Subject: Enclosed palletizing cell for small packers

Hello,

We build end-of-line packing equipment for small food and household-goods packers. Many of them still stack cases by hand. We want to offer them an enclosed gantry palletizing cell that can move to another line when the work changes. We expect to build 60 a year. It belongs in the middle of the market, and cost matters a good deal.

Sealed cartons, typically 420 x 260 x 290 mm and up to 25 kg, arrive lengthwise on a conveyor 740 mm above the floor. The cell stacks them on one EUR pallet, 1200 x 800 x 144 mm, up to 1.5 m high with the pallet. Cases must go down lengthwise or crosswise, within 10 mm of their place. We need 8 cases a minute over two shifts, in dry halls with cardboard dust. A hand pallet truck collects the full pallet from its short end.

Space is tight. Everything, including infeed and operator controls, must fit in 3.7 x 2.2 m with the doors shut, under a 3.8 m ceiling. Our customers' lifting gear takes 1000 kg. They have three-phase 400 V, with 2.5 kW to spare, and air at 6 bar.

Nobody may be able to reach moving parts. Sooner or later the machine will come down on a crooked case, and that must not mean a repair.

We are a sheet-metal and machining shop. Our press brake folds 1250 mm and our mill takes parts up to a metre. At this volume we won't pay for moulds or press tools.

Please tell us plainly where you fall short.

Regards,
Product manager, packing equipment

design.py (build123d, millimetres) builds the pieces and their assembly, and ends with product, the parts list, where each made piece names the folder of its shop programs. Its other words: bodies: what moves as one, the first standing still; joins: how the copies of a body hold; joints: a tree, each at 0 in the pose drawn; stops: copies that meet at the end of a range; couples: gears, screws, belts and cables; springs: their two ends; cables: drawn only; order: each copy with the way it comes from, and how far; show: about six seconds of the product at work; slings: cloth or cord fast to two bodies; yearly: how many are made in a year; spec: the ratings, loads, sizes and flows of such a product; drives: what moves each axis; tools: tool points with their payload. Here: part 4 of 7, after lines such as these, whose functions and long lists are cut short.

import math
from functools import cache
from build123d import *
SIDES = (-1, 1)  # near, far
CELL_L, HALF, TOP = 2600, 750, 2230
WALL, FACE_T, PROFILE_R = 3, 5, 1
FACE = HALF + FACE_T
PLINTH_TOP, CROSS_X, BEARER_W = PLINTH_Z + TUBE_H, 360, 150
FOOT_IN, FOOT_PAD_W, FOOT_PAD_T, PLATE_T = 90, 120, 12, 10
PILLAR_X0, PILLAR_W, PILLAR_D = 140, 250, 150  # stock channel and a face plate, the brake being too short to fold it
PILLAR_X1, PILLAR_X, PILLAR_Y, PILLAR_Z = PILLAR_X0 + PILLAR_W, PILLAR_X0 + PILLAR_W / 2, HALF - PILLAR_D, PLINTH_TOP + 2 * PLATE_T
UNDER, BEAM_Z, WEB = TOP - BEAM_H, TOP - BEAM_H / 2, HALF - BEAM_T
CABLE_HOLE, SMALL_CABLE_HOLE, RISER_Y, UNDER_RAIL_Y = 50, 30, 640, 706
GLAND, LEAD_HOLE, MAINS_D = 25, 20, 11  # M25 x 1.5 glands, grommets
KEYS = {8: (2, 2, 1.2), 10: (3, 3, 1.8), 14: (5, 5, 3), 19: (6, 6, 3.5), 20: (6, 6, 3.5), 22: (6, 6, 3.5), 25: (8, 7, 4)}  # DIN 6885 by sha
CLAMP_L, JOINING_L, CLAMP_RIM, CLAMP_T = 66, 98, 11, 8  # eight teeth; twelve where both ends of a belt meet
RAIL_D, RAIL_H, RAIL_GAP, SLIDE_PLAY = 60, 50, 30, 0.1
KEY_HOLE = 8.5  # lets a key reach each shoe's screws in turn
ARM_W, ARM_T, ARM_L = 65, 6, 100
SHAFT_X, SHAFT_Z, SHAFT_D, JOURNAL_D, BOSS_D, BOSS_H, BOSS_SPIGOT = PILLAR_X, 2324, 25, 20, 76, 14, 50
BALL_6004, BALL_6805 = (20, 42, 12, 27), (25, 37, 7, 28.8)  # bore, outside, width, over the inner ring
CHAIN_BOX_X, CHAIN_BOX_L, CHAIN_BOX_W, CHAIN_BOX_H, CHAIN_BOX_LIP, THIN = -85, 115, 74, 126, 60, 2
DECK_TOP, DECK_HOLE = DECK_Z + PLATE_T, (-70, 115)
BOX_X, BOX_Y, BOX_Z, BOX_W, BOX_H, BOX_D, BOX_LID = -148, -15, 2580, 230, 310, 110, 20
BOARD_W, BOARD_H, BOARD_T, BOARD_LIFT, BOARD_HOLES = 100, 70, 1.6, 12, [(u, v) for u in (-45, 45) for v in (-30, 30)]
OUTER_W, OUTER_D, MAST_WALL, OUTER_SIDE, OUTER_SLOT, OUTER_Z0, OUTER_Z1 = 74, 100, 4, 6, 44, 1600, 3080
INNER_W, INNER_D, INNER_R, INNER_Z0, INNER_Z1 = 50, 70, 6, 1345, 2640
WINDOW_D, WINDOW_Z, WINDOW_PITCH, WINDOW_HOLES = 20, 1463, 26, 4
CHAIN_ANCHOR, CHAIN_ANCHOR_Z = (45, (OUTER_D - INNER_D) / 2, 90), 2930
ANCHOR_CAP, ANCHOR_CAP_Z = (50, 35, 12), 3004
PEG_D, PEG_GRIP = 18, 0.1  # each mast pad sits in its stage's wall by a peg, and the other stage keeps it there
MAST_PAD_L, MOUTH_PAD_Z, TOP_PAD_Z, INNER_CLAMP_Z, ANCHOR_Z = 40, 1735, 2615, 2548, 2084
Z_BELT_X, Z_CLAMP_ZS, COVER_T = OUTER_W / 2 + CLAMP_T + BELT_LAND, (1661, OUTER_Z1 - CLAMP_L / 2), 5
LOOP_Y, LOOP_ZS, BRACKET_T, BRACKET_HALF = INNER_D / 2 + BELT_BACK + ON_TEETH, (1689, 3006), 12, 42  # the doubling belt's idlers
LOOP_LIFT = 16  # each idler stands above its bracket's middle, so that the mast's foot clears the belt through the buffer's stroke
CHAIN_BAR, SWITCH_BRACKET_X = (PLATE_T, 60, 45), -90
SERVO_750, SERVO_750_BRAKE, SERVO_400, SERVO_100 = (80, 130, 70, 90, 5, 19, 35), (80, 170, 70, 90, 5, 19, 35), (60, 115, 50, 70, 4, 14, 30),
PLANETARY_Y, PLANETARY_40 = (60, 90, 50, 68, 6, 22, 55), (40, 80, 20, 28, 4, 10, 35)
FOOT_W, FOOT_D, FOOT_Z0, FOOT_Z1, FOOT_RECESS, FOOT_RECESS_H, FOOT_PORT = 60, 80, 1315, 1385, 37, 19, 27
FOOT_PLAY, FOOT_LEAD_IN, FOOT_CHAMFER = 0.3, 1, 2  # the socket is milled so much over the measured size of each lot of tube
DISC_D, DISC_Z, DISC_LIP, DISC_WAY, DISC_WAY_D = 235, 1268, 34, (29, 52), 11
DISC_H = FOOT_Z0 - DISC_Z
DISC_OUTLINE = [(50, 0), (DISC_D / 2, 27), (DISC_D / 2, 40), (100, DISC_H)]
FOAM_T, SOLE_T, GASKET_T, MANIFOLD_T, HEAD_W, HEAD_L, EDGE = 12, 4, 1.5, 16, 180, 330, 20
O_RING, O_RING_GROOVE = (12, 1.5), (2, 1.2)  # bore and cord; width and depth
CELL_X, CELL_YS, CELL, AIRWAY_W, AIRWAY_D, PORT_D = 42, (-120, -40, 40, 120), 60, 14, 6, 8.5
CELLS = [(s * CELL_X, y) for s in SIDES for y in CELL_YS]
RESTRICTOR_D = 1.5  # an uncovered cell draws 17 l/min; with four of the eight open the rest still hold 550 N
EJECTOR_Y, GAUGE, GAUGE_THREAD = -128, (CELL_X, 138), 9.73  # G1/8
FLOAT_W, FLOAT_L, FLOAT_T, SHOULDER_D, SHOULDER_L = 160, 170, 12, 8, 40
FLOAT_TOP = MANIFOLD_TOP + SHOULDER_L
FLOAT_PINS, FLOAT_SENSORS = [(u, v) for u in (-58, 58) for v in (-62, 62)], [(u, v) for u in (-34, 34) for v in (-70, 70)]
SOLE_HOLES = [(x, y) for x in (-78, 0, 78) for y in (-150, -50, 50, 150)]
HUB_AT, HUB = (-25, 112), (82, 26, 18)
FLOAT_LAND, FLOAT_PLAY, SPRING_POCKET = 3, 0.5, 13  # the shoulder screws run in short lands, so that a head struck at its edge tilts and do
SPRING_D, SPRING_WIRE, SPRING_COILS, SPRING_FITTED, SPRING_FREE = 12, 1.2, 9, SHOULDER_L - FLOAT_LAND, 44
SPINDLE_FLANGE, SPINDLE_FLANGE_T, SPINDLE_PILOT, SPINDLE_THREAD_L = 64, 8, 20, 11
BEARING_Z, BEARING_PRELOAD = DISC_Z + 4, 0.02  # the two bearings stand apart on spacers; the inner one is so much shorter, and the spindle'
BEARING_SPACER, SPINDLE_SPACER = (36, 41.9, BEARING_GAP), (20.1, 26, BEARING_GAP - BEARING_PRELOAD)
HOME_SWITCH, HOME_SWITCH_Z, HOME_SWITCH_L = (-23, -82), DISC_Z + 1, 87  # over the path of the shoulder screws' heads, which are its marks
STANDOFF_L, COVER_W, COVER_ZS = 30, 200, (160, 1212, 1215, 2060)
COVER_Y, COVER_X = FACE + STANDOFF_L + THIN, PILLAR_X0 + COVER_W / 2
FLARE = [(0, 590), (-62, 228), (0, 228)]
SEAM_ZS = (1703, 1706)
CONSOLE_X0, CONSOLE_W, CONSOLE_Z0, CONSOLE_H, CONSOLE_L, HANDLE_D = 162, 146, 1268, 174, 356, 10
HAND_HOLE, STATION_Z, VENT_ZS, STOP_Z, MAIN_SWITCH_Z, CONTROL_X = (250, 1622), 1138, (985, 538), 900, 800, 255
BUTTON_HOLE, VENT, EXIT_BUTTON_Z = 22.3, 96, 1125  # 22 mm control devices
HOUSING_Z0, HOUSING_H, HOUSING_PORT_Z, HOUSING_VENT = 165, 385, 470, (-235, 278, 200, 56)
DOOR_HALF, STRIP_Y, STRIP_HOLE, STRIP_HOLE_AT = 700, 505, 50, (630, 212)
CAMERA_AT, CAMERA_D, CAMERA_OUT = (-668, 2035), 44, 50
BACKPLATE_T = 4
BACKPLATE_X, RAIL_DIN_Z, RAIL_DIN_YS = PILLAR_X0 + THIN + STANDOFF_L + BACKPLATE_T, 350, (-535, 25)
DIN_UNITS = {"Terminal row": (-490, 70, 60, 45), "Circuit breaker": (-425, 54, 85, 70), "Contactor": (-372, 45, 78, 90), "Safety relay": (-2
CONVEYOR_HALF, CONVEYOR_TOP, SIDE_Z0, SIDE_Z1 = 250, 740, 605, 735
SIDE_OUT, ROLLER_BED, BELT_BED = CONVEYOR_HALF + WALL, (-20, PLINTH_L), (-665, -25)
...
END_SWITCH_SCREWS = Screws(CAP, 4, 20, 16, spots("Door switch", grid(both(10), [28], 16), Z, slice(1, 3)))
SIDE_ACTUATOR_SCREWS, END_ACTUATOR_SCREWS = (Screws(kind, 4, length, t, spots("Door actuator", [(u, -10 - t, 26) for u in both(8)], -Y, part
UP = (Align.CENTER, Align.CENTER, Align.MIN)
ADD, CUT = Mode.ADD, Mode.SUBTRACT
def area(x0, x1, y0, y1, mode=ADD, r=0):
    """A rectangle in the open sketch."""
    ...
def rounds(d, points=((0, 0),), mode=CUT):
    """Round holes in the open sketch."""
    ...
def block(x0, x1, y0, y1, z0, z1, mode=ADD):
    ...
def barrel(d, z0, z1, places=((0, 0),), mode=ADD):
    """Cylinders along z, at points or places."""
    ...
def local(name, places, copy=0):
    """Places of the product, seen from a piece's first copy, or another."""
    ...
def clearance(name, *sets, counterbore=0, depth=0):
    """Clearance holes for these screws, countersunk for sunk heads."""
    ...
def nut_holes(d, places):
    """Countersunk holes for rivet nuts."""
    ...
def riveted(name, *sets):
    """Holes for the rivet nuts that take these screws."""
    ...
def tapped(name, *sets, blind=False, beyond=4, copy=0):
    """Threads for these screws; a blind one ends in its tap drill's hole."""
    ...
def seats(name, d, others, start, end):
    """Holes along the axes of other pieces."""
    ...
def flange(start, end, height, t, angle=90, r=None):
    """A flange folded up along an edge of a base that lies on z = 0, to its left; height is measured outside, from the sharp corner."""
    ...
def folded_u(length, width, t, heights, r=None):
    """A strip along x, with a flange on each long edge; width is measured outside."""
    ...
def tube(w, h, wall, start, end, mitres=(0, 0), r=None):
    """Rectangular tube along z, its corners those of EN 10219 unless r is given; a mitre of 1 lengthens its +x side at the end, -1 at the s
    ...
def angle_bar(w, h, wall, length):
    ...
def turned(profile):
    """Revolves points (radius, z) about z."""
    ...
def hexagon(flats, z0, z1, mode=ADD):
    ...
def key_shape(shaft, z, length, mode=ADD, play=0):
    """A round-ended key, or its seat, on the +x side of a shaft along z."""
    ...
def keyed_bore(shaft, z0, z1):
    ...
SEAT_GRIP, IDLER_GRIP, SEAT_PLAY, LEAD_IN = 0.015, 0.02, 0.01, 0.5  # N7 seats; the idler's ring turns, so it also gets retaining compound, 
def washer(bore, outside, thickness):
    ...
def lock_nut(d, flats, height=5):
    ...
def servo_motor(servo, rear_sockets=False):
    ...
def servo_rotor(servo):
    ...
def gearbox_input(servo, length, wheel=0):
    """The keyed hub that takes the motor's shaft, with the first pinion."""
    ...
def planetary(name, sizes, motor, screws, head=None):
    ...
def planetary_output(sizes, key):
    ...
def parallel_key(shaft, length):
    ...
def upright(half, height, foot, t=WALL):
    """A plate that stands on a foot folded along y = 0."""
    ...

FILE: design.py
def make_box_bracket():
    with BuildPart() as piece:
        upright(100, BOX_Z - DECK_TOP + 135, 40)
        clearance("Box bracket", BRACKET_FOOT_SCREWS, BOX_SCREWS)
    return piece.part


def make_junction_box():
    with BuildPart() as piece:
        with BuildSketch():
            RectangleRounded(BOX_W, BOX_H, 10)
        extrude(amount=BOX_D - BOX_LID)
        with BuildSketch(Plane.XY.offset(WALL)):
            RectangleRounded(BOX_W - 2 * WALL, BOX_H - 2 * WALL, 7)
        extrude(amount=BOX_D, mode=CUT)
        barrel(14, -WALL - 18, -WALL, local("Junction box", BOX_SCREWS.spots))
        barrel(7, WALL, BOARD_LIFT, BOARD_HOLES)
        tapped("Junction box", BOX_SCREWS, BOARD_SCREWS, blind=True)
        glands = [at(u, -BOX_H / 2, 45, -Y) for u in (-75, -25, 25, 75)]
        barrel(24, 0, 16, glands)
        barrel(14, -WALL, 16, glands, CUT)
        for v in both(85):  # the lid's hinges
            block(BOX_W / 2, BOX_W / 2 + 5, v - 12, v + 12, BOX_D - BOX_LID - 16, BOX_D - BOX_LID)
    return piece.part


def make_junction_box_lid():
    with BuildPart() as piece:
        with BuildSketch():
            RectangleRounded(BOX_W, BOX_H, 10)
        extrude(amount=BOX_LID)
        fillet(piece.edges().group_by(Axis.Z)[-1], 5)
        with BuildSketch():
            RectangleRounded(BOX_W - 2 * WALL, BOX_H - 2 * WALL, 7)
        extrude(amount=BOX_LID - WALL, mode=CUT)
        for v in both(85):
            block(BOX_W / 2, BOX_W / 2 + 5, v - 12, v + 12, 0, 10)
    return piece.part


def make_sensor_board():
    with BuildPart() as piece:
        with BuildSketch():
            Rectangle(BOARD_W, BOARD_H)
            rounds(3.2, BOARD_HOLES)
        extrude(amount=BOARD_T)
    return piece.part


# ================================================================ mast, turn unit and head

OUTER_SECTION = [(u * x, y) for u in (1, -1) for x, y in [(OUTER_W / 2, -OUTER_D / 2), (OUTER_W / 2, OUTER_D / 2), (OUTER_SLOT / 2, OUTER_D / 2), (OUTER_SLOT / 2, OUTER_D / 2 - MAST_WALL), (OUTER_W / 2 - OUTER_SIDE, OUTER_D / 2 - MAST_WALL), (OUTER_W / 2 - OUTER_SIDE, MAST_WALL - OUTER_D / 2)][::u]]  # the slot at the back is for the doubling belt
MAST_PAD_WEB, MAST_PAD_H = (OUTER_W - INNER_W) / 2 - OUTER_SIDE - SLIDE_PLAY, 18
SEAT_R = (BALL_6004[1] - SEAT_GRIP) / 2
DISC_BORE = [(SEAT_R + LEAD_IN, DISC_H), (SEAT_R, DISC_H - LEAD_IN), (SEAT_R, BEARING_Z - DISC_Z), (DISC_LIP / 2, BEARING_Z - DISC_Z), (DISC_LIP / 2, 0)]
SPINDLE_NUT_Z, SPINDLE_R = FOOT_Z0 - FLOAT_TOP, (JOURNAL_D - SEAT_PLAY) / 2
SPINDLE_TOP, SPINDLE_SOCKET, SPINDLE_CORE = SPINDLE_NUT_Z + SPINDLE_THREAD_L, 21, 14
SPINDLE_OUTLINE = [(SPINDLE_PILOT / 2 - LEAD_IN, -4), (SPINDLE_PILOT / 2, LEAD_IN - 4), (SPINDLE_PILOT / 2, 0), (SPINDLE_FLANGE / 2, 0), (SPINDLE_FLANGE / 2, SPINDLE_FLANGE_T), (13, SPINDLE_FLANGE_T), (13, BEARING_Z - FLOAT_TOP), (SPINDLE_R, BEARING_Z - FLOAT_TOP), (SPINDLE_R, SPINDLE_TOP - 1), (SPINDLE_R - 1, SPINDLE_TOP)]


def make_outer_stage():
    with BuildPart() as piece:
        with BuildSketch():
            Polygon(*OUTER_SECTION, align=None)
        extrude(amount=OUTER_Z1 - OUTER_Z0, dir=Z)
        clearance("Outer stage", CHAIN_BAR_SCREWS)
        seats("Outer stage", PEG_D, "Mouth pad", -OUTER_SIDE, 0)
        barrel(THREADS[5][1], -ANCHOR_CAP_SCREWS.grip, -ANCHOR_CAP[2], local("Outer stage", ANCHOR_CAP_SCREWS.spots), CUT)
        tapped("Outer stage", IDLER_BRACKET_SCREWS, Z_CLAMP_SCREWS)
        barrel(KEY_HOLE, 0, OUTER_D, local("Outer stage", Z_CHAIN_MOVING.spots), CUT)  # for the chain's screw
    return piece.part


def make_inner_stage():
    with BuildPart() as piece:
        tube(INNER_W, INNER_D, MAST_WALL, 0, INNER_Z1 - INNER_Z0, r=INNER_R)
        barrel(WINDOW_D, -MAST_WALL, 0, [at(INNER_W / 2, 0, WINDOW_Z - INNER_Z0 + k * WINDOW_PITCH, X) for k in range(WINDOW_HOLES)], CUT)  # the turn motor's plug is seen through these
        seats("Inner stage", PEG_D, "Top pad", MAST_PAD_WEB, MAST_PAD_WEB + MAST_WALL)
        riveted("Inner stage", INNER_CLAMP_SCREWS, FOOT_SCREWS)
        tapped("Inner stage", MAST_CHAIN_FIXED)
        barrel(KEY_HOLE, 0, INNER_D, local("Inner stage", MAST_CHAIN_FIXED.spots), CUT)  # for the chain's screw
    return piece.part


def mast_pad(outside, inside):
    """A PTFE saddle between the two stages, milled to the measured sizes of each lot of profile"""
    block(-outside, outside, -MAST_PAD_L / 2, MAST_PAD_L / 2, 0, MAST_PAD_H)
    block(-inside, inside, -MAST_PAD_L / 2, MAST_PAD_L / 2, MAST_PAD_WEB, MAST_PAD_H, CUT)


def make_mouth_pad():
    with BuildPart() as piece:
        mast_pad(OUTER_D / 2 - MAST_WALL, INNER_D / 2 + SLIDE_PLAY)
        barrel(PEG_D + PEG_GRIP, -OUTER_SIDE, 0)
        chamfer(piece.edges().sort_by(Axis.Z)[0], LEAD_IN)
    return piece.part


def make_top_pad():
    with BuildPart() as piece:
        mast_pad(OUTER_D / 2 - MAST_WALL - SLIDE_PLAY, INNER_D / 2)
        barrel(PEG_D + PEG_GRIP, MAST_PAD_WEB, MAST_PAD_WEB + MAST_WALL)
        chamfer(piece.edges().filter_by(GeomType.CIRCLE).sort_by(Axis.Z)[-1], LEAD_IN)
    return piece.part


def make_idler_bracket():
    with BuildPart() as piece:
        with BuildSketch() as outline:
            Polygon((-32, -BRACKET_HALF), (OUTER_D / 2, -BRACKET_HALF), (LOOP_Y + 16, LOOP_LIFT - 14), (LOOP_Y + 16, LOOP_LIFT + 14), (OUTER_D / 2, BRACKET_HALF), (-32, BRACKET_HALF), align=None)
            fillet(outline.vertices(), 4)
        extrude(amount=BRACKET_T)
        clearance("Idler bracket", IDLER_BRACKET_SCREWS)
        tapped("Idler bracket", IDLER_SCREWS["Long idler sleeve"])
    return piece.part


def make_clamp_cover():
    with BuildPart() as piece:
        with BuildSketch():
            RectangleRounded(CLAMP_L, OUTER_D - 20, 3)
        extrude(amount=COVER_T)
        clearance("Clamp cover", Z_CLAMP_SCREWS)
    return piece.part


def make_chain_bar():
    with BuildPart() as piece:
        Box(*CHAIN_BAR, align=UP)
        tapped("Chain bar", CHAIN_BAR_SCREWS, blind=True)
        tapped("Chain bar", Z_CHAIN_MOVING)
    return piece.part


def make_chain_anchor():
    with BuildPart() as piece:
        Box(*CHAIN_ANCHOR, align=UP)
        tapped("Chain anchor", ANCHOR_CAP_SCREWS, MAST_CHAIN_MOVING, beyond=CHAIN_ANCHOR[1])
    return piece.part


def make_anchor_cap():
    with BuildPart() as piece:
        with BuildSketch():
            RectangleRounded(*ANCHOR_CAP[:2], 3)
        extrude(amount=ANCHOR_CAP[2])
        clearance("Anchor cap", ANCHOR_CAP_SCREWS)
    return piece.part


def make_mast_foot():
    floor = INNER_Z0 - FOOT_Z0
    with BuildPart() as piece:
        Box(FOOT_W, FOOT_D, FOOT_Z1 - FOOT_Z0, align=UP)
        chamfer(piece.edges().group_by(Axis.Z)[-1], FOOT_CHAMFER)
        with BuildSketch(Plane.XY.offset(floor)):
            RectangleRounded(INNER_W + FOOT_PLAY, INNER_D + FOOT_PLAY, INNER_R - 0.5)
        extrude(amount=FOOT_Z1, mode=CUT)
        chamfer(piece.faces().sort_by(Axis.Z)[-1].inner_wires()[0].edges(), FOOT_LEAD_IN)
        barrel(FOOT_RECESS, 0, FOOT_RECESS_H, mode=CUT)
        barrel(PLANETARY_40[2] + 0.1, 0, floor, mode=CUT)
        with BuildSketch():  # room for the leads to turn into the disc
            with Locations(*[(0, v) for v in both(FOOT_D / 2)]):
                SlotCenterToCenter(FOOT_D - 2 * FOOT_PORT, 12, rotation=90)
        extrude(amount=FOOT_RECESS_H, mode=CUT)
        barrel(9, 0, floor, [(0, v) for v in both(FOOT_PORT - 1)], CUT)
        clearance("Mast foot", FOOT_SCREWS, C_GEAR_SCREWS)
        clearance("Mast foot", DISC_SCREWS, counterbore=9.5)
    return piece.part


def make_c_gearbox():
    return planetary("C gearbox", PLANETARY_40, 3, C_GEAR_SCREWS)


def make_c_gearbox_input():
    return gearbox_input(SERVO_100, PLANETARY_40[1] - 25.1)


def make_c_gearbox_output():
    return planetary_output(PLANETARY_40, 16)


def make_c_motor():
    return servo_motor(SERVO_100, rear_sockets=True)


def make_c_rotor():
    return servo_rotor(SERVO_100)


def make_turn_disc():
    with BuildPart() as piece:
        turned(DISC_OUTLINE + DISC_BORE)
        tapped("Turn disc", DISC_SCREWS, blind=True)
        barrel(18, 0, DISC_H, [HOME_SWITCH], CUT)
        barrel(DISC_WAY_D, -DISC_H - 12, 5, [at(0, s * DISC_WAY[0], DISC_H, Vector(0, s * (DISC_WAY[0] - DISC_WAY[1]), DISC_H + 3)) for s in SIDES], CUT)  # air and the head's lead
    return piece.part


def make_bearing_spacer():
    return washer(*BEARING_SPACER)


def make_spindle_spacer():
    return washer(*SPINDLE_SPACER)


def make_home_switch():
    with BuildPart() as piece:
        barrel(18, 0, HOME_SWITCH_L - 12)
        barrel(20, HOME_SWITCH_L - 12, HOME_SWITCH_L)
        chamfer(piece.edges().filter_by(GeomType.CIRCLE).sort_by(Axis.Z)[-1], 1)
    return piece.part


def make_home_switch_nut():
    return lock_nut(18, 24, 4)


def make_spindle():
    with BuildPart() as piece:
        turned([(SPINDLE_CORE / 2, -4), *SPINDLE_OUTLINE, (0, SPINDLE_TOP), (0, SPINDLE_TOP - SPINDLE_SOCKET), (SPINDLE_CORE / 2, SPINDLE_TOP - SPINDLE_SOCKET)])
        keyed_bore(PLANETARY_40[5], SPINDLE_TOP - SPINDLE_SOCKET, SPINDLE_TOP)
        tapped("Spindle", SPINDLE_SCREWS)
    return piece.part


def make_spindle_nut():
    with BuildPart() as piece:
        turned([(10, 0), (13, 0), (16, 1.5), (16, 6), (10, 6)])
        with PolarLocations(16, 4):
            Box(4, 4, 12, mode=CUT)
    return piece.part


def make_float_plate():
    with BuildPart() as piece:
        with BuildSketch():
            RectangleRounded(FLOAT_W, FLOAT_L, 10)
            rounds(SPINDLE_PILOT + 0.3)
            rounds(SHOULDER_D + FLOAT_PLAY, FLOAT_PINS)
            rounds(8, FLOAT_SENSORS)
        extrude(amount=FLOAT_T)
        barrel(SPRING_POCKET, 0, FLOAT_T - FLOAT_LAND, FLOAT_PINS, CUT)
        clearance("Float plate", SPINDLE_SCREWS)
    return piece.part


def make_shoulder_screw():
    with BuildPart() as piece:
        turned([(0, -11), (3, -11), (3, 0), (SHOULDER_D / 2, 0), (SHOULDER_D / 2, SHOULDER_L), (6.5, SHOULDER_L), (6.5, SHOULDER_L + 5.5), (0, SHOULDER_L + 5.5)])
        hexagon(4, SHOULDER_L + 2.2, SHOULDER_L + 5.5, CUT)
    return piece.part


def make_overload_spring():
    with BuildPart() as piece:
        barrel(SPRING_D, 0, SPRING_FITTED)
        barrel(SPRING_D - 2 * SPRING_WIRE, 0, SPRING_FITTED, mode=CUT)
    return piece.part


def make_manifold():
    with BuildPart() as piece:
        Box(HEAD_W, HEAD_L, MANIFOLD_T, align=UP)
        with BuildSketch() as airway:  # from the ejector to every suction cell and the gauge
            for x in both(CELL_X):
                area(x - AIRWAY_W / 2, x + AIRWAY_W / 2, EJECTOR_Y - AIRWAY_W / 2, GAUGE[1] + AIRWAY_W / 2)
            area(-CELL_X, CELL_X, EJECTOR_Y - AIRWAY_W / 2, EJECTOR_Y + AIRWAY_W / 2)
            fillet(airway.vertices(), 5.5)
        extrude(amount=AIRWAY_D, mode=CUT)
        barrel(PORT_D, 0, MANIFOLD_T, [(0, EJECTOR_Y)], CUT)
        barrel(GAUGE_THREAD, 0, MANIFOLD_T, [GAUGE], CUT)
        barrel(6, 0, MANIFOLD_T, FLOAT_PINS, CUT)
        tapped("Manifold", SOLE_SCREWS, HEAD_END_SCREWS, EJECTOR_SCREWS, HUB_SCREWS, blind=True)
    return piece.part


def make_gasket():
    with BuildPart() as piece:
        with BuildSketch():
            Rectangle(HEAD_W, HEAD_L)
            rounds(PORT_D + 2, CELLS)
            rounds(5, SOLE_HOLES)
        extrude(amount=GASKET_T)
    return piece.part


def make_sole_plate():
    with BuildPart() as piece:
        with BuildSketch():
            Rectangle(HEAD_W, HEAD_L)
            rounds(RESTRICTOR_D, CELLS)
        extrude(amount=SOLE_T)
        clearance("Sole plate", SOLE_SCREWS)
    return piece.part

def make_grip_foam():
    with BuildPart() as piece:
        with BuildSketch():
            RectangleRounded(HEAD_W, HEAD_L, 6)
            with Locations(*CELLS):  # 280 cm2 in all: 1100 N at 40 kPa
                RectangleRounded(CELL, CELL, 10, mode=CUT)
        extrude(amount=FOAM_T)
    return piece.part


def make_edge_bar():
    with BuildPart() as piece:
        Box(EDGE, EDGE, HEAD_L, align=UP)
        tapped("Edge bar", HEAD_END_SCREWS, blind=True)
    return piece.part


def make_head_end():
    with BuildPart() as piece:
        with BuildSketch():
            area(-HEAD_W / 2, HEAD_W / 2, -MANIFOLD_T - SOLE_T, EDGE + 2, r=3)
        extrude(amount=WALL)
        clearance("Head end", HEAD_END_SCREWS)
        barrel(3, 0, WALL, [(-30 + u, 10) for u in both(11)], CUT)  # for the measuring sensor
    return piece.part


def make_ejector():
    with BuildPart() as piece:
        block(-45, 45, -28, 26, 0, 28)
        chamfer(piece.edges().filter_by(Axis.Z), 3)
        barrel(18, 45, 66, [at(0, 0, 15, X)])  # silencer
        barrel(15, 28, 40, [(-30, 10)])  # push-in air inlet
        barrel(PORT_D, 0, 15, mode=CUT)
        barrel(8, -30, 66, [at(0, 0, 15, X)], CUT)
        barrel(8, 15, 40, [(-30, 10)], CUT)
        with BuildSketch():  # the port seal's groove
            Circle(O_RING[0] / 2 + O_RING_GROOVE[0])
            rounds(O_RING[0])
        extrude(amount=O_RING_GROOVE[1], mode=CUT)
        clearance("Ejector", EJECTOR_SCREWS)
    return piece.part


def make_port_seal():
    with BuildPart() as piece:
        Torus(sum(O_RING) / 2, O_RING[1] / 2)
    return piece.part


HUB_PORTS = [(9 * (k - 2.5), 0) for k in range(6)]


def make_sensor_hub():
    with BuildPart() as piece:
        Box(*HUB, align=UP)
        fillet(piece.edges().filter_by(Axis.Z), 4)
        barrel(6, HUB[2] - 6, HUB[2], HUB_PORTS, CUT)
        clearance("Sensor hub", HUB_SCREWS)
    return piece.part


def make_vacuum_gauge():
    with BuildPart() as piece:
        turned([(1.5, -8), (GAUGE_THREAD / 2, -8), (GAUGE_THREAD / 2, 2), (6, 2), (6, 14), (20, 14), (21, 16), (21, 38), (18, 38), (18, 36), (0, 36), (0, 10), (1.5, 10)])
        hexagon(12, 2, 14)
    return piece.part


# ================================================================ covers, console and controls

COVER_DEPTH, COVER_FLAT = STANDOFF_L + THIN - 1, COVER_W / 2 - 2 * THIN


def cover_blank(z0, z1, short=0):
    """A pillar cover with a flange on both sides; the one on +x may start further up."""
    block(-COVER_FLAT, COVER_FLAT, 0, z1 - z0, 0, THIN)
    flange((-COVER_FLAT, z1 - z0), (-COVER_FLAT, 0), COVER_DEPTH, THIN)
    flange((COVER_FLAT, short), (COVER_FLAT, z1 - z0), COVER_DEPTH, THIN)


def make_control_cover():
    knee = FLARE[0][1] - COVER_ZS[0]
    with BuildPart() as piece:
        cover_blank(*COVER_ZS[:2], knee + 6)
        with BuildSketch():
            Polygon((0, 0), (COVER_W / 2, 0), *[(COVER_W / 2 - u, z - COVER_ZS[0]) for u, z in FLARE[::-1]], (0, knee), align=None)
        extrude(amount=THIN, dir=Z)
        with BuildSketch():
            area(COVER_FLAT - 4, COVER_W, knee, knee + 6, r=2)  # bend relief
        extrude(amount=THIN, mode=CUT)
        clearance("Control cover", COVER_SCREWS)
        riveted("Control cover", STATION_SCREWS, GRILLE_SCREWS)
        for name, d in (("Stop button", BUTTON_HOLE), ("Push button", BUTTON_HOLE), ("Main switch", BUTTON_HOLE), ("Button station", LEAD_HOLE), ("Filter grille", VENT - 12)):
            seats("Control cover", d, name, -THIN, 0)
    return piece.part


def make_console_cover():
    with BuildPart() as piece:
        cover_blank(COVER_ZS[2], SEAM_ZS[0])
        with BuildSketch():
            area(COVER_X - CONSOLE_X1 - 10, COVER_X - CONSOLE_X0 + 2, CONSOLE_Z0 - COVER_ZS[2] - 2, CONSOLE_Z0 + CONSOLE_H - COVER_ZS[2] + 2, r=2)
            with Locations((COVER_X - HAND_HOLE[0], HAND_HOLE[1] - COVER_ZS[2])):
                SlotOverall(96, 72)
        extrude(amount=THIN, mode=CUT)
        clearance("Console cover", COVER_SCREWS)
    return piece.part


def plain_cover(name, z0, z1):
    with BuildPart() as piece:
        cover_blank(z0, z1)
        clearance(name, COVER_SCREWS)
    return piece.part


def make_top_cover():
    return plain_cover("Top cover", SEAM_ZS[1], COVER_ZS[3])


def make_lower_far_cover():
    return plain_cover("Lower far cover", *COVER_ZS[:2])


def make_upper_far_cover():
    return plain_cover("Upper far cover", *COVER_ZS[2:])


def make_standoff():
    with BuildPart() as piece:
        hexagon(8, 0, STANDOFF_L)
        barrel(5, -6, 0)
        barrel(5, STANDOFF_L - 12, STANDOFF_L, mode=CUT)
    return piece.part


def make_threaded_spacer():
    with BuildPart() as piece:
        hexagon(8, 0, STANDOFF_L)
        barrel(5, 0, 12, [(0, 0, 0), (0, 0, STANDOFF_L - 12)], CUT)
    return piece.part


def make_console_case():
    with BuildPart() as piece:
        folded_u(CONSOLE_L - 2 * WALL, CONSOLE_H, THIN, (CONSOLE_W, CONSOLE_W))
    return piece.part


def make_console_root():
    with BuildPart() as piece:
        with BuildSketch():
            RectangleRounded(CONSOLE_W, CONSOLE_H, 3)
            rounds(SMALL_CABLE_HOLE)
        extrude(amount=WALL)
        clearance("Console root", CONSOLE_SCREWS)
    return piece.part


def make_console_tip():
    with BuildPart() as piece:
        with BuildSketch():
            RectangleRounded(CONSOLE_W, CONSOLE_H, 3)
        extrude(amount=WALL)
    return piece.part


HANDLE_PATH, HANDLE_R = [(-60, 0), (-60, 50), (60, 50), (60, 0)], 20
HOOP_PATH = [(s * y, z) for s in SIDES for y, z in [(SIDE_OUT + HOOP_TAB_T, 0), (HOOP_HALF, 0), (HOOP_HALF, HOOP_ZS[1] - HOOP_ZS[0])][::-s]]


def bent_rod(points, radius, d):
    with BuildLine(mode=Mode.PRIVATE) as path:
        FilletPolyline(*points, radius=radius)
    with BuildSketch(Plane(points[0], z_dir=Vector(*points[1]) - Vector(*points[0])), mode=Mode.PRIVATE) as section:
        Circle(d / 2)
    sweep(section.sketch, path.wire())


def make_console_handle():
    with BuildPart() as piece:
        bent_rod(HANDLE_PATH, HANDLE_R, HANDLE_D)
    return piece.part


SCREEN = (-135, 55, -70, 72)


def make_panel_pc():
    with BuildPart() as piece:
        with BuildSketch():
            RectangleRounded(CONSOLE_L - 2, CONSOLE_H, 3)
        extrude(amount=4)
        block(-145, 120, -72, 72, -70, 0)
        block(*[v + math.copysign(1.5, v) for v in SCREEN], 2, 4, CUT)
        with BuildSketch(Plane.XY.offset(4)):  # number keys, pointing device, start and stop
            with Locations((102, 51)), GridLocations(26, 14, 3, 4):
                RectangleRounded(22, 11, 3)
            with Locations((102, 16)), GridLocations(39, 1, 2, 1):
                RectangleRounded(35, 11, 3)
            with Locations((102, 2)), GridLocations(26, 1, 3, 1):
                RectangleRounded(22, 11, 3)
            with Locations((102, -26)), GridLocations(54, 1, 2, 1):
                RectangleRounded(18, 28, 6)
            rounds(26, [(102, -26)], ADD)
            rounds(22, [(84, -60), (122, -60)], ADD)
        extrude(amount=1.5)
        clearance("Panel PC", PANEL_SCREWS)
    return piece.part


def make_panel_screen():
    with BuildPart() as piece:
        block(*SCREEN, 2, 3.5)
    return piece.part


def button_box(name, width, height, buttons, screws):
    with BuildPart() as piece:
        with BuildSketch():
            RectangleRounded(width, height, 5)
        extrude(amount=45)
        chamfer(piece.edges().group_by(Axis.Z)[-1], 3)
        barrel(29, 45, 50, buttons)
        barrel(22, 50, 54, buttons)
        clearance(name, screws)
        barrel(8, 0, 40, local(name, screws.spots), CUT)
        barrel(LEAD_HOLE + 8, 0, 20, mode=CUT)
    return piece.part


def make_button_station():
    return button_box("Button station", 70, 135, [(0, v) for v in (-38, 0, 38)], STATION_SCREWS)


def make_exit_button():
    return button_box("Exit button", 68, 80, [(0, 0)], EXIT_BUTTON_SCREWS)


def grille(name, width, height, slots):
    with BuildPart() as piece:
        with BuildSketch():
            RectangleRounded(width, height, 4)
            with GridLocations(1, 8, 1, slots):
                Rectangle(width - 32, 2.5, mode=CUT)
        extrude(amount=5)
        clearance(name, GRILLE_SCREWS, HOUSING_GRILLE_SCREWS)
    return piece.part


def make_filter_grille():
    return grille("Filter grille", VENT, VENT, 8)


def make_housing_grille():
    return grille("Housing grille", *HOUSING_VENT[2:], 4)


def make_stop_button():
    with BuildPart() as piece:
        turned([(0, -14), (11, -14), (11, 0), (30, 0), (30, 1), (15, 1), (15, 10), (10, 12), (10, 20), (20, 22), (20, 30), (14, 35), (0, 36)])
    return piece.part


def make_push_button():
    with BuildPart() as piece:
        turned([(0, -14), (11, -14), (11, 0), (14.5, 0), (14.5, 6), (13, 8), (11, 8), (11, 10), (0, 10)])
    return piece.part


def make_main_switch():
    with BuildPart() as piece:
        turned([(0, -14), (11, -14), (11, 0), (26, 0), (26, 5), (18, 8), (18, 14), (0, 14)])
        block(-5, 5, -22, 22, 14, 32)
    return piece.part


def make_contact_block():
    with BuildPart() as piece:
        barrel(30, 0, 12)
        block(-15, 15, -20, 20, 12, 46)
        barrel(22, 0, 12.5, mode=CUT)
    return piece.part


def make_main_switch_body():
    with BuildPart() as piece:
        barrel(32, 0, 12)
        block(-24, 24, -24, 24, 12, 62)
        barrel(22, 0, 12.5, mode=CUT)
    return piece.part


def make_housing_shell():
    with BuildPart() as piece:
        folded_u(2 * (PILLAR_Y - WALL), HOUSING_H, THIN, (PILLAR_W, PILLAR_W))
        clearance("Housing shell", HOUSING_SPACER_SCREWS)
        seats("Housing shell", GLAND + 0.5, "Cable gland", -THIN, 0)
    return piece.part


def make_housing_end():
    with BuildPart() as piece:
        with BuildSketch():
            area(-PILLAR_W / 2, PILLAR_W / 2, -HOUSING_H / 2, HOUSING_H / 2, r=3)
            rounds(CABLE_HOLE, [(0, HOUSING_PORT_Z - HOUSING_Z0 - HOUSING_H / 2)])
        extrude(amount=WALL)
        clearance("Housing end", HOUSING_SCREWS)
    return piece.part


def make_housing_door():
    y, z, width, height = HOUSING_VENT
    z -= HOUSING_Z0 + HOUSING_H / 2
    with BuildPart() as piece:
        with BuildSketch():
            RectangleRounded(2 * DOOR_HALF, HOUSING_H, 3)
            rounds(STRIP_HOLE, [(u, STRIP_HOLE_AT[1] - HOUSING_Z0 - HOUSING_H / 2) for u in both(STRIP_HOLE_AT[0])])
            area(y - width / 2 + 20, y + width / 2 - 20, z - height / 2 + 10, z + height / 2 - 10, CUT, 4)
        extrude(amount=THIN)
        clearance("Housing door", HOUSING_DOOR_SCREWS)
        riveted("Housing door", HOUSING_GRILLE_SCREWS)
    return piece.part


def make_door_strip():
    with BuildPart() as piece:
        with BuildSketch():
            area(STRIP_Y, DOOR_HALF, 0, HOUSING_H, r=3)
            rounds(STRIP_HOLE, [(STRIP_HOLE_AT[0], STRIP_HOLE_AT[1] - HOUSING_Z0)])
        extrude(amount=WALL)
        clearance("Door strip", HOUSING_DOOR_SCREWS)
    return piece.part


def make_camera():
    with BuildPart() as piece:
        with BuildSketch():
            SlotOverall(72, 24)
        extrude(amount=4)
        barrel(12, 4, CAMERA_OUT)
        with Locations((0, 0, CAMERA_OUT)):
            Sphere(CAMERA_D / 2)
        barrel(16, CAMERA_OUT + CAMERA_D / 2 - 4, CAMERA_OUT + CAMERA_D, mode=CUT)  # the lens
        clearance("Camera", CAMERA_SCREWS)
    return piece.part


def make_backplate():
    with BuildPart() as piece:
        with BuildSketch():
            RectangleRounded(1110, HOUSING_H - 50, 5)
        extrude(amount=BACKPLATE_T)
        clearance("Backplate", BACKPLATE_SCREWS)
        tapped("Backplate", DIN_SCREWS, DRIVE_SCREWS)
    return piece.part


def make_mounting_rail():
    half = (RAIL_DIN_YS[1] - RAIL_DIN_YS[0]) / 2
    with BuildPart() as piece:  # EN 60715, 35 x 7.5
        block(-half, half, -13.5, 13.5, 0, 7.5)
        block(-half, half, -17.5, 17.5, 6.5, 7.5)
        block(-half, half, -12.5, 12.5, 1, 7.5, CUT)
        clearance("Mounting rail", DIN_SCREWS)
    return piece.part


def rail_unit(name, poles):
    _, width, height, depth = DIN_UNITS[name]
    with BuildPart() as piece:
        block(-width / 2, width / 2, -height / 2, height / 2, 3, depth - 18)
        block(-width / 2, width / 2, -height / 2 + 16, height / 2 - 16, 3, depth)
        block(-width / 2, width / 2, -17.5, 17.5, 6.5, 7.5, CUT)
        block(-width / 2, width / 2, -16.9, 16.9, 3, 7.5, CUT)
        barrel(5, depth - 24, depth, [((k + 0.5) * width / poles - width / 2, v) for k in range(poles) for v in both(height / 2 - 8)], CUT)  # terminals
    return piece.part


def make_terminal_row():
    return rail_unit("Terminal row", 10)


def make_circuit_breaker():
    return rail_unit("Circuit breaker", 3)


def make_contactor():
    return rail_unit("Contactor", 4)


def make_safety_relay():
    return rail_unit("Safety relay", 6)


def make_power_supply():
    return rail_unit("Power supply", 4)


def make_fuse_module():
    return rail_unit("Fuse module", 4)


def make_roller_drive():
    return rail_unit("Roller drive", 3)


def make_bus_coupler():
    return rail_unit("Bus coupler", 12)


def make_motor_starter():
    return rail_unit("Motor starter", 3)


def plate_unit(name, width, depth, fins):
    with BuildPart() as piece:
        block(-width / 2, width / 2, -100, 100, 0, THIN)
        block(-width / 2, width / 2, -82, 82, 0, depth)
        for k in range(fins):
            block(width / 2 - 12, width / 2, -82, 82, 12 + 12 * k, 19 + 12 * k, CUT)
        block(-width / 2 + 4, 16 - width / 2, -60, 60, depth, depth + 12)  # plug-in terminals
        clearance(name, DRIVE_SCREWS)
    return piece.part


def make_servo_drive():
    return plate_unit("Servo drive", 60, 150, 8)


def make_braking_resistor():
    return plate_unit("Braking resistor", 60, 45, 2)


def make_mains_filter():
    return plate_unit("Mains filter", 50, 70, 0)


def tightened_gland(*leads):
    """Its insert is drawn shut on the leads: diameter and place of each."""
    with BuildPart() as piece:
        turned([(0, -10), (GLAND / 2, -10), (GLAND / 2, 0), (14, 0), (14, 20), (11, 24), (0, 24)])
        for z0, z1 in ((0, 5), (10, 18)):
            hexagon(30, z0, z1)
        barrel(19, -10, 12, mode=CUT)
        for d, spot in leads:
            barrel(d, 12, 24, [spot], CUT)
    return piece.part


GLAND_LEADS = [(d, (3.5 * SIDES[k % 2], 3.5 * SIDES[k // 2])) for k, d in enumerate((7, 4, 3, 3))]


def make_mains_gland():
    return tightened_gland((MAINS_D, (0, 0)))


def make_cable_gland():
    return tightened_gland(*GLAND_LEADS)


def make_gland_nut():
    return lock_nut(GLAND, 32)


def edge_guard(hole, bore, length):
    r = hole / 2 + 0.2
    with BuildPart() as piece:
        turned([(bore / 2, -length), (r - 1.2, -length), (r, 1.5 - length), (r, 0), (r + 2.8, 0), (r + 2.8, 2), (bore / 2, 2)])
    return piece.part


def make_grommet():
    return edge_guard(LEAD_HOLE, 8, 6)


def make_cable_bush():
    return edge_guard(CABLE_HOLE, CABLE_HOLE - 3, PLATE_T)


def make_small_cable_bush():
    return edge_guard(SMALL_CABLE_HOLE, SMALL_CABLE_HOLE - 3, 8)


LUG_END = (20, 0, 2.8)


def make_earth_stud():
    with BuildPart() as piece:  # left bare of paint
        turned([(0, 0), (3.75, 0), (3.75, 0.8), (3, 0.8), (3, 12), (0, 12)])
    return piece.part


def make_earth_lug():
    with BuildPart() as piece:
        barrel(12, 0, 1)
        block(0, LUG_END[0], -2, 2, 0, 1)
        barrel(2 * LUG_END[2], -7, 0, [at(*LUG_END, X)])
        barrel(6.4, 0, 1, mode=CUT)
    return piece.part


def make_earth_nut():
    with BuildPart() as piece:
        hexagon(10, 0, 5.2)
        barrel(9.4, 5.2, 7)
        barrel(6, 0, 7, mode=CUT)
    return piece.part


def make_air_service_unit():
    with BuildPart() as piece:  # lockable valve, filter and regulator; G1/2 inlet
        block(-25, 25, -100, 100, 0, 4)
        block(-25, 25, 0, 55, 0, 58)
        barrel(44, 0, 78, [at(0, 0, 31, -Y)])
        barrel(32, 55, 82, [at(0, 0, 31, Y)])
        barrel(40, 25, 42, [at(0, 28, 31, X)])
        barrel(12, -25, 0, [at(0, 28, 31, X)], CUT)
        clearance("Air service unit", AIR_UNIT_SCREWS)
    return piece.part


# ================================================================ conveyors

SIDE_H, SIDE_FOOT, AXLE_HOLE, DRUM_BUSH = SIDE_Z1 - SIDE_Z0, 25, AXLE_HEX + 0.3, 28
LEG_LS, TIE_L = [LEG_TOP - z - LEG_FOOT_T for z in (PLINTH_TOP, 0)], 2 * LEG_Y - LEG_D
SURROUND_LEG_L, SURROUND_HALF = SURROUND_ZS[1] - SURROUND_ZS[0] - SURROUND / 2, SIDE_OUT + SURROUND / 2
DRUM_R = (DRUM_JOURNAL - 0.04) / 2


def drum_end(z):
    rim = ROLLER_D / 2 - CROWN
    return [(ROLLER_D / 2, CROWN_HALF), (rim, ROLLER_HALF - 1), (rim - 1, ROLLER_HALF), (DRUM_R, ROLLER_HALF), (DRUM_R, z - 1), (DRUM_R - 1, z)]


def axle_holes(places):
    with BuildSketch(mode=Mode.PRIVATE) as holes:
        with Locations(*places):
            RegularPolygon(AXLE_HOLE / 2, 6, major_radius=False)
    extrude(holes.sketch, WALL, mode=CUT)


def make_roller_frame():
    with BuildPart() as piece:
        upright((ROLLER_BED[1] - ROLLER_BED[0]) / 2, SIDE_H, SIDE_FOOT)
        with BuildSketch():  # ears for the case guides
            for x in GUIDE_XS:
                area(x - BED_X - 15, x - BED_X + 15, SIDE_H - 20, GUIDE_Z - SIDE_Z0 + 12, r=6)
        extrude(amount=WALL)
        clearance("Roller frame", FRAME_SPACER_SCREWS)
        for turn in (Pos(), Pos(2 * BED_X, 0, 0) * Rot(0, 0, 180)):  # both frames are alike, so each has the holes of both
            for screws in (LEG_SCREWS, CASE_STOP_SCREWS, HINGE_PLATE_SCREWS):
                nut_holes(screws.d, local("Roller frame", [turn * p * Pos(0, 0, -screws.grip) for p in screws.spots]))
            barrel(THREADS[6][1], -WALL, 0, local("Roller frame", on(turn, HOOP_SCREWS.spots)), CUT)
        axle_holes([(x - BED_X, ROLLER_Z - SIDE_Z0) for x in ROLLER_XS])
    return piece.part

def belt_frame(name):
    with BuildPart() as piece:
        upright((BELT_BED[1] - BELT_BED[0]) / 2, SIDE_H + 5, SIDE_FOOT)
        clearance(name, BED_SCREWS, INFEED_SCREWS, SURROUND_SCREWS, FRAME_SPACER_SCREWS, BELT_GUARD_SCREWS)
        riveted(name, LEG_SCREWS, HINGE_PLATE_SCREWS, DRUM_SCREWS, PLOUGH_BRACKET_SCREWS)
        seats(name, DRUM_BUSH + 0.3, "Drum bearing", -WALL, 0)
        axle_holes([(p.position.X, p.position.Y) for p in local(name, AT["Roller"][-1:])])
    return piece.part


def make_near_belt_frame():
    return belt_frame("Near belt frame")


def make_far_belt_frame():
    return belt_frame("Far belt frame")


def roller_tube():
    with BuildPart() as piece:
        barrel(ROLLER_D, -ROLLER_HALF, ROLLER_HALF)
        barrel(ROLLER_D - 12, 10 - ROLLER_HALF, ROLLER_HALF - 10, mode=CUT)
        barrel(AXLE_D + 0.1, -ROLLER_HALF, ROLLER_HALF, mode=CUT)
        with BuildSketch(Plane.XZ):  # grooves for the round belts
            with Locations(*[(GROOVE_R + 6, y) for y in GROOVE_YS]):
                SlotOverall(12, CORD_D + 1)
        revolve(axis=Axis.Z, mode=CUT)
    return piece.part


def roller_axle(core, stub=False):
    with BuildPart() as piece:
        barrel(AXLE_D, -CONVEYOR_HALF, CONVEYOR_HALF)
        barrel(core, -40, 200)
        barrel(AXLE_D + 5, 0, CONVEYOR_HALF - ROLLER_HALF - 0.2, [(0, 0, ROLLER_HALF + 0.2), (0, 0, -CONVEYOR_HALF)])
        hexagon(AXLE_HEX, CONVEYOR_HALF, SIDE_OUT)
        hexagon(AXLE_HEX, 0.5 * stub - SIDE_OUT, -CONVEYOR_HALF)
        if stub:
            barrel(STUB_D, -SIDE_OUT - STUB_L, -CONVEYOR_HALF)
    return piece.part


def make_roller():
    return roller_tube()


def make_roller_axle():
    return roller_axle(AXLE_D)


def make_motor_roller():
    return roller_tube()


def make_motor_roller_axle():
    return roller_axle(ROLLER_D - 13, stub=True)


def make_axle_nut():
    return lock_nut(STUB_D, 16)


def make_round_belt():
    r = GROOVE_R + CORD_D / 2
    with BuildPart() as piece:
        with BuildLine() as path:
            Line((0, -r), (ROLLER_PITCH, -r))
            CenterArc((ROLLER_PITCH, 0), r, -90, 180)
            Line((ROLLER_PITCH, r), (0, r))
            CenterArc((0, 0), r, 90, 180)
        with BuildSketch(Plane((0, -r, 0), z_dir=X)):
            Circle(CORD_D / 2)
        sweep(path=path.wire())
    return piece.part


def make_drive_drum():
    with BuildPart() as piece:
        turned([(0, DRUM_ENDS[0]), *[(r, -z) for r, z in drum_end(-DRUM_ENDS[0])[::-1]], *drum_end(DRUM_ENDS[1]), (0, DRUM_ENDS[1])])
        key_shape(DRUM_JOURNAL, DRUM_KEY, DRUM_KEY_L, CUT)
    return piece.part


def make_drum_key():
    return parallel_key(DRUM_JOURNAL, DRUM_KEY_L)


def make_drum_bearing():
    with BuildPart() as piece:
        with BuildSketch():
            SlotOverall(84, 36)
        extrude(amount=9)
        barrel(DRUM_BUSH, ROLLER_HALF + 0.3 - SIDE_OUT, 14)
        barrel(DRUM_JOURNAL + 0.04, -10, 14, mode=CUT)
        clearance("Drum bearing", DRUM_SCREWS)
    return piece.part


def make_infeed_gearbox():
    with BuildPart() as piece:
        with BuildSketch():
            Circle(38)
            with Locations(INFEED_MOTOR):
                Circle(55)
            Polygon((0, -38), (INFEED_MOTOR[0] - 16, INFEED_MOTOR[1] - 52), (INFEED_MOTOR[0] + 8, INFEED_MOTOR[1] + 54), (4, 37), align=None)
        extrude(amount=INFEED_GEAR_L)
        barrel(16, INFEED_GEAR_Y + SIDE_OUT, 0, INFEED_FEET)
        barrel(34.1, 0, INFEED_GEAR_L, mode=CUT)
        barrel(60.2, 11.9, 32.1, mode=CUT)
        tapped("Infeed gearbox", INFEED_SCREWS, blind=True)
    return piece.part


def make_infeed_output():
    with BuildPart() as piece:
        barrel(34, 0, INFEED_GEAR_L)
        barrel(60, 12, 32)
        with BuildSketch():
            Circle(DRUM_JOURNAL / 2)
            area(-KEYS[DRUM_JOURNAL][0] / 2, KEYS[DRUM_JOURNAL][0] / 2, 0, key_top(DRUM_JOURNAL) + 0.2)
        extrude(amount=INFEED_GEAR_L, mode=CUT)
    return piece.part


def make_infeed_motor():
    with BuildPart() as piece:
        turned([(0, 0), (54, 0), (54, 75), (58, 75), (58, 112), (50, 122), (0, 122)])
        block(-35, 35, -92, -45, 15, 85)  # terminal box
        barrel(70, 119, 122, mode=CUT)
    return piece.part


def make_infeed_belt():
    with BuildPart() as piece:
        with BuildSketch():
            with Locations(((DRUM_XS[1] - DRUM_XS[0]) / 2, 0)):
                SlotCenterToCenter(DRUM_XS[1] - DRUM_XS[0], ROLLER_D + 2 * BAND_T)
                SlotCenterToCenter(DRUM_XS[1] - DRUM_XS[0], ROLLER_D, mode=CUT)
        extrude(amount=BAND_HALF, both=True)
    return piece.part


def make_slider_bed():
    with BuildPart() as piece:
        folded_u(DRUM_XS[1] - DRUM_XS[0] - 90, 2 * CONVEYOR_HALF, THIN, (38, 38))
        riveted("Slider bed", BED_SCREWS)
    return piece.part


def make_belt_guard():
    with BuildPart() as piece:
        block(2 * THIN, BELT_GUARD_XS[1] - BELT_GUARD_XS[0], -BELT_GUARD_HALF, BELT_GUARD_HALF, 0, THIN)
        flange((2 * THIN, BELT_GUARD_HALF), (2 * THIN, -BELT_GUARD_HALF), BELT_GUARD_H, THIN)
        riveted("Belt guard", BELT_GUARD_SCREWS)
    return piece.part


def make_hinge_plate():
    with BuildPart() as piece:
        with BuildSketch() as outline:
            Polygon((32, -110), (32, SIDE_H + 20), (-85, SIDE_H + 20), (-85, 20), (5, -110), align=None)
            fillet(outline.vertices(), 10)
        extrude(amount=WALL)
        clearance("Hinge plate", HINGE_PLATE_SCREWS)
    return piece.part


def leg(length):
    with BuildPart() as piece:
        tube(LEG_W, LEG_D, THIN, 0, length)
    return piece.part


def make_leg():
    return leg(LEG_LS[0])


def make_long_leg():
    return leg(LEG_LS[1])


def make_leg_foot():
    with BuildPart() as piece:
        with BuildSketch():
            RectangleRounded(LEG_W + 20, 80, 6)
        extrude(amount=LEG_FOOT_T)
        clearance("Leg foot", LEG_FOOT_SCREWS)
    return piece.part


def make_leg_gusset():
    with BuildPart() as piece:
        with BuildSketch() as outline:
            Polygon((-32, -85), (32, -85), (60, -5), (60, 52), (-60, 52), (-60, -5), align=None)
            fillet(outline.vertices(), 4)
        extrude(amount=WALL)
        clearance("Leg gusset", LEG_SCREWS)
    return piece.part


def make_leg_tie():
    with BuildPart() as piece:
        barrel(TIE_D, 0, TIE_L)
    return piece.part


def make_case_stop():
    with BuildPart() as piece:
        block(-CONVEYOR_HALF, CONVEYOR_HALF, -62, 62, 0, WALL)
        flange((CONVEYOR_HALF, -62), (CONVEYOR_HALF, 62), 50, WALL)
        flange((-CONVEYOR_HALF, 62), (-CONVEYOR_HALF, -62), 50, WALL)
        clearance("Case stop", CASE_STOP_SCREWS)
        tapped("Case stop", PHOTOCELL_SCREWS)
    return piece.part


def make_case_guide():
    with BuildPart() as piece:
        block(0, GUIDE_ENDS[1] - GUIDE_ENDS[0], -GUIDE_H / 2, GUIDE_H / 2, 0, GUIDE_T)
        flange((0, GUIDE_H / 2), (0, -GUIDE_H / 2), FLARE_L, GUIDE_T, FLARE_ANGLE)
        clearance("Case guide", GUIDE_SCREWS)
    return piece.part


def make_plough():
    with BuildPart() as piece:
        angle_bar(*PLOUGH)
        clearance("Plough", PLOUGH_SCREWS)
    return piece.part


def make_plough_arm():
    with BuildPart() as piece:
        with BuildSketch():
            area(-15, PLOUGH_ARM_L - 15, -15, 15, r=6)
            with Locations((sum(PLOUGH_SLOT) / 2, 0)):
                SlotCenterToCenter(PLOUGH_SLOT[1] - PLOUGH_SLOT[0], THREADS[6][1], mode=CUT)
        extrude(amount=ARM_T)
        tapped("Plough arm", PLOUGH_SCREWS)
    return piece.part


def make_plough_bracket():
    with BuildPart() as piece:
        angle_bar(*PLOUGH_BRACKET)
        clearance("Plough bracket", PLOUGH_BRACKET_SCREWS)
        tapped("Plough bracket", PLOUGH_SCREWS)
    return piece.part


def make_hoop():
    with BuildPart() as piece:
        bent_rod(HOOP_PATH, HOOP_R, HOOP_D)
    return piece.part


def make_hoop_tab():
    with BuildPart() as piece:
        with BuildSketch():
            RectangleRounded(30, 60, 4)
        extrude(amount=HOOP_TAB_T)
        tapped("Hoop tab", HOOP_SCREWS)
    return piece.part


def make_surround_leg():
    with BuildPart() as piece:
        tube(SURROUND, SURROUND, WALL, 0, SURROUND_LEG_L, (0, 1))
        riveted("Surround leg", SURROUND_SCREWS, TUNNEL_SCREWS)
    return piece.part


def make_surround_top():
    with BuildPart() as piece:
        tube(SURROUND, SURROUND, WALL, -SURROUND_HALF, SURROUND_HALF, (-1, 1))
    return piece.part


def make_tunnel():
    length, tab, wall = TUNNEL_XS[1] - TUNNEL_XS[0], TUNNEL_TAB_X - sum(TUNNEL_XS) / 2, TUNNEL_ZS[1] - TUNNEL_ZS[0]
    with BuildPart() as piece:
        folded_u(length, 2 * TUNNEL_HALF, TUNNEL_T, (wall, wall), 2 * TUNNEL_T)
        for y in (-TUNNEL_HALF, TUNNEL_HALF - TUNNEL_T):
            block(tab - 40, tab + 40, y, y + TUNNEL_T, wall, wall + 110)
        clearance("Tunnel", TUNNEL_SCREWS, TUNNEL_TAB_SCREWS)
    return piece.part


def make_photocell():
    with BuildPart() as piece:
        with BuildSketch():
            RectangleRounded(18, 31, 2)
        extrude(amount=13)
        barrel(10, 13, 14)
        clearance("Photocell", PHOTOCELL_SCREWS)
    return piece.part


# ================================================================ guards and load

SPACER_L, KNOB_BORE = PANE_Y - HALF, THREADS[5][1]
KNOB_OUTLINE = [(KNOB_D / 2, 0), (KNOB_D / 2, KNOB_H - 2), (KNOB_D / 2 - 2, KNOB_H)]
STILE_LS = (SIDE_DOOR_ZS[1] - SIDE_DOOR_ZS[0], LOCK_STILE_TOP - SIDE_DOOR_ZS[0], END_DOOR_ZS[1] - END_DOOR_ZS[0])


def make_side_pane():
    with BuildPart() as piece:
        with BuildSketch():
            area(-PANE_W / 2, PANE_W / 2, 0, PANE_ZS[1] - PANE_ZS[0], r=PANE_R)
            rounds(9, [(u, KNOB_Z - PANE_ZS[0]) for u in both(KNOB_X)])  # oversize, for expansion
        extrude(amount=PANE_T)
    return piece.part


def make_pane_spacer():
    with BuildPart() as piece:
        barrel(KNOB_D, 0, SPACER_L)
        barrel(KNOB_BORE, 0, SPACER_L, mode=CUT)
    return piece.part


def make_pane_knob():
    with BuildPart() as piece:
        turned([(0, 0), *KNOB_OUTLINE, (0, KNOB_H)])
        clearance("Pane knob", KNOB_SCREWS, counterbore=9.5)
    return piece.part


def make_pane_clip():
    lift = PANE_Y - FACE
    with BuildPart() as piece:
        block(0, 27, -15, 15, 0, lift + PANE_T + 7)
        block(-CLIP_GRIP, 0, -15, 15, lift - 7, lift + PANE_T + 7)
        fillet(piece.edges().filter_by(Axis.Y).group_by(Axis.Z)[-1], 3)
        block(-CLIP_GRIP, 0, -15, 15, lift, lift + PANE_T, CUT)
        clearance("Pane clip", POST_CLIP_SCREWS, counterbore=9.5)
    return piece.part


def make_pane_joiner():
    gap = PANE_XS[2][1] - PANE_XS[1][1] - PANE_W
    with BuildPart() as piece:
        Box(44, 30, PANE_T + 14)
        fillet(piece.edges().filter_by(Axis.Z), 3)
        with Locations(*[(u, 0) for u in both(gap / 2 + 15)]):
            Box(30, 30, PANE_T, mode=CUT)
    return piece.part


def make_rear_pane():
    z0 = AT["Rear pane"][0].position.Z
    with BuildPart() as piece:
        with BuildSketch():
            area(-REAR_PANE_HALF, REAR_PANE_HALF, 0, UNDER - PLATE_T - z0, r=10)
            area(-OPENING_HALF, OPENING_HALF, LOW_OPENING_TOP - z0, OPENING_TOP - z0, CUT, 10)
            area(-LOW_OPENING_HALF, LOW_OPENING_HALF, -40, OPENING_TOP - z0, CUT)
        extrude(amount=PANE_T)
        clearance("Rear pane", REAR_PANE_SCREWS)
    return piece.part


def stile(name, length, size=STILE):
    with BuildPart() as piece:
        tube(size, size, WALL, 0, length, r=PROFILE_R)
        riveted(name, MOVING_LEAF_SCREWS, SIDE_DOOR_SCREWS, END_DOOR_SCREWS)
        clearance(name, SIDE_ACTUATOR_SCREWS)
        barrel(KEY_HOLE, 0, size, local(name, SIDE_ACTUATOR_SCREWS.spots), CUT)  # the actuator's screws go in through the front wall
    return piece.part


def make_side_hinge_stile():
    return stile("Side hinge stile", STILE_LS[0])


def make_side_lock_stile():
    return stile("Side lock stile", STILE_LS[1])


def make_end_hinge_stile():
    return stile("End hinge stile", STILE_LS[2])


def make_end_lock_stile():
    return stile("End lock stile", STILE_LS[2], END_STILE)


def door_holes(name, screws, slot_width):
    """In the open sketch: the second screw from the top of each stile carries the pane, and the others stand in upright slots."""
    points = [(p.position.X, p.position.Y) for p in local(name, screws.spots)]
    fixed = points[2::4]
    rounds(screws.hole, fixed)
    with Locations(*[p for p in points if p not in fixed]):
        SlotOverall(PANE_SLOT, slot_width, rotation=90, mode=CUT)


def make_side_door_pane():
    with BuildPart() as piece:
        with BuildSketch():
            area(0, SIDE_DOOR_XS[1] - SIDE_DOOR_XS[0], 0, PANE_ZS[1] + 10 - SIDE_DOOR_ZS[0], r=PANE_R)
            door_holes("Side door pane", SIDE_DOOR_SCREWS, SIDE_DOOR_SCREWS.hole)
        extrude(amount=PANE_T)
        clearance("Side door pane", SIDE_ACTUATOR_SCREWS)
    return piece.part


def make_end_door_pane():
    with BuildPart() as piece:
        with BuildSketch():
            area(8, FACE - 4, 0, STILE_LS[2], r=10)
            door_holes("End door pane", END_DOOR_SCREWS, PANE_HOLE)
        extrude(amount=END_PANE_T)
        clearance("End door pane", END_ACTUATOR_SCREWS)
    return piece.part


KNUCKLE = [at(0, 0, HINGE_LIFT, Y)]
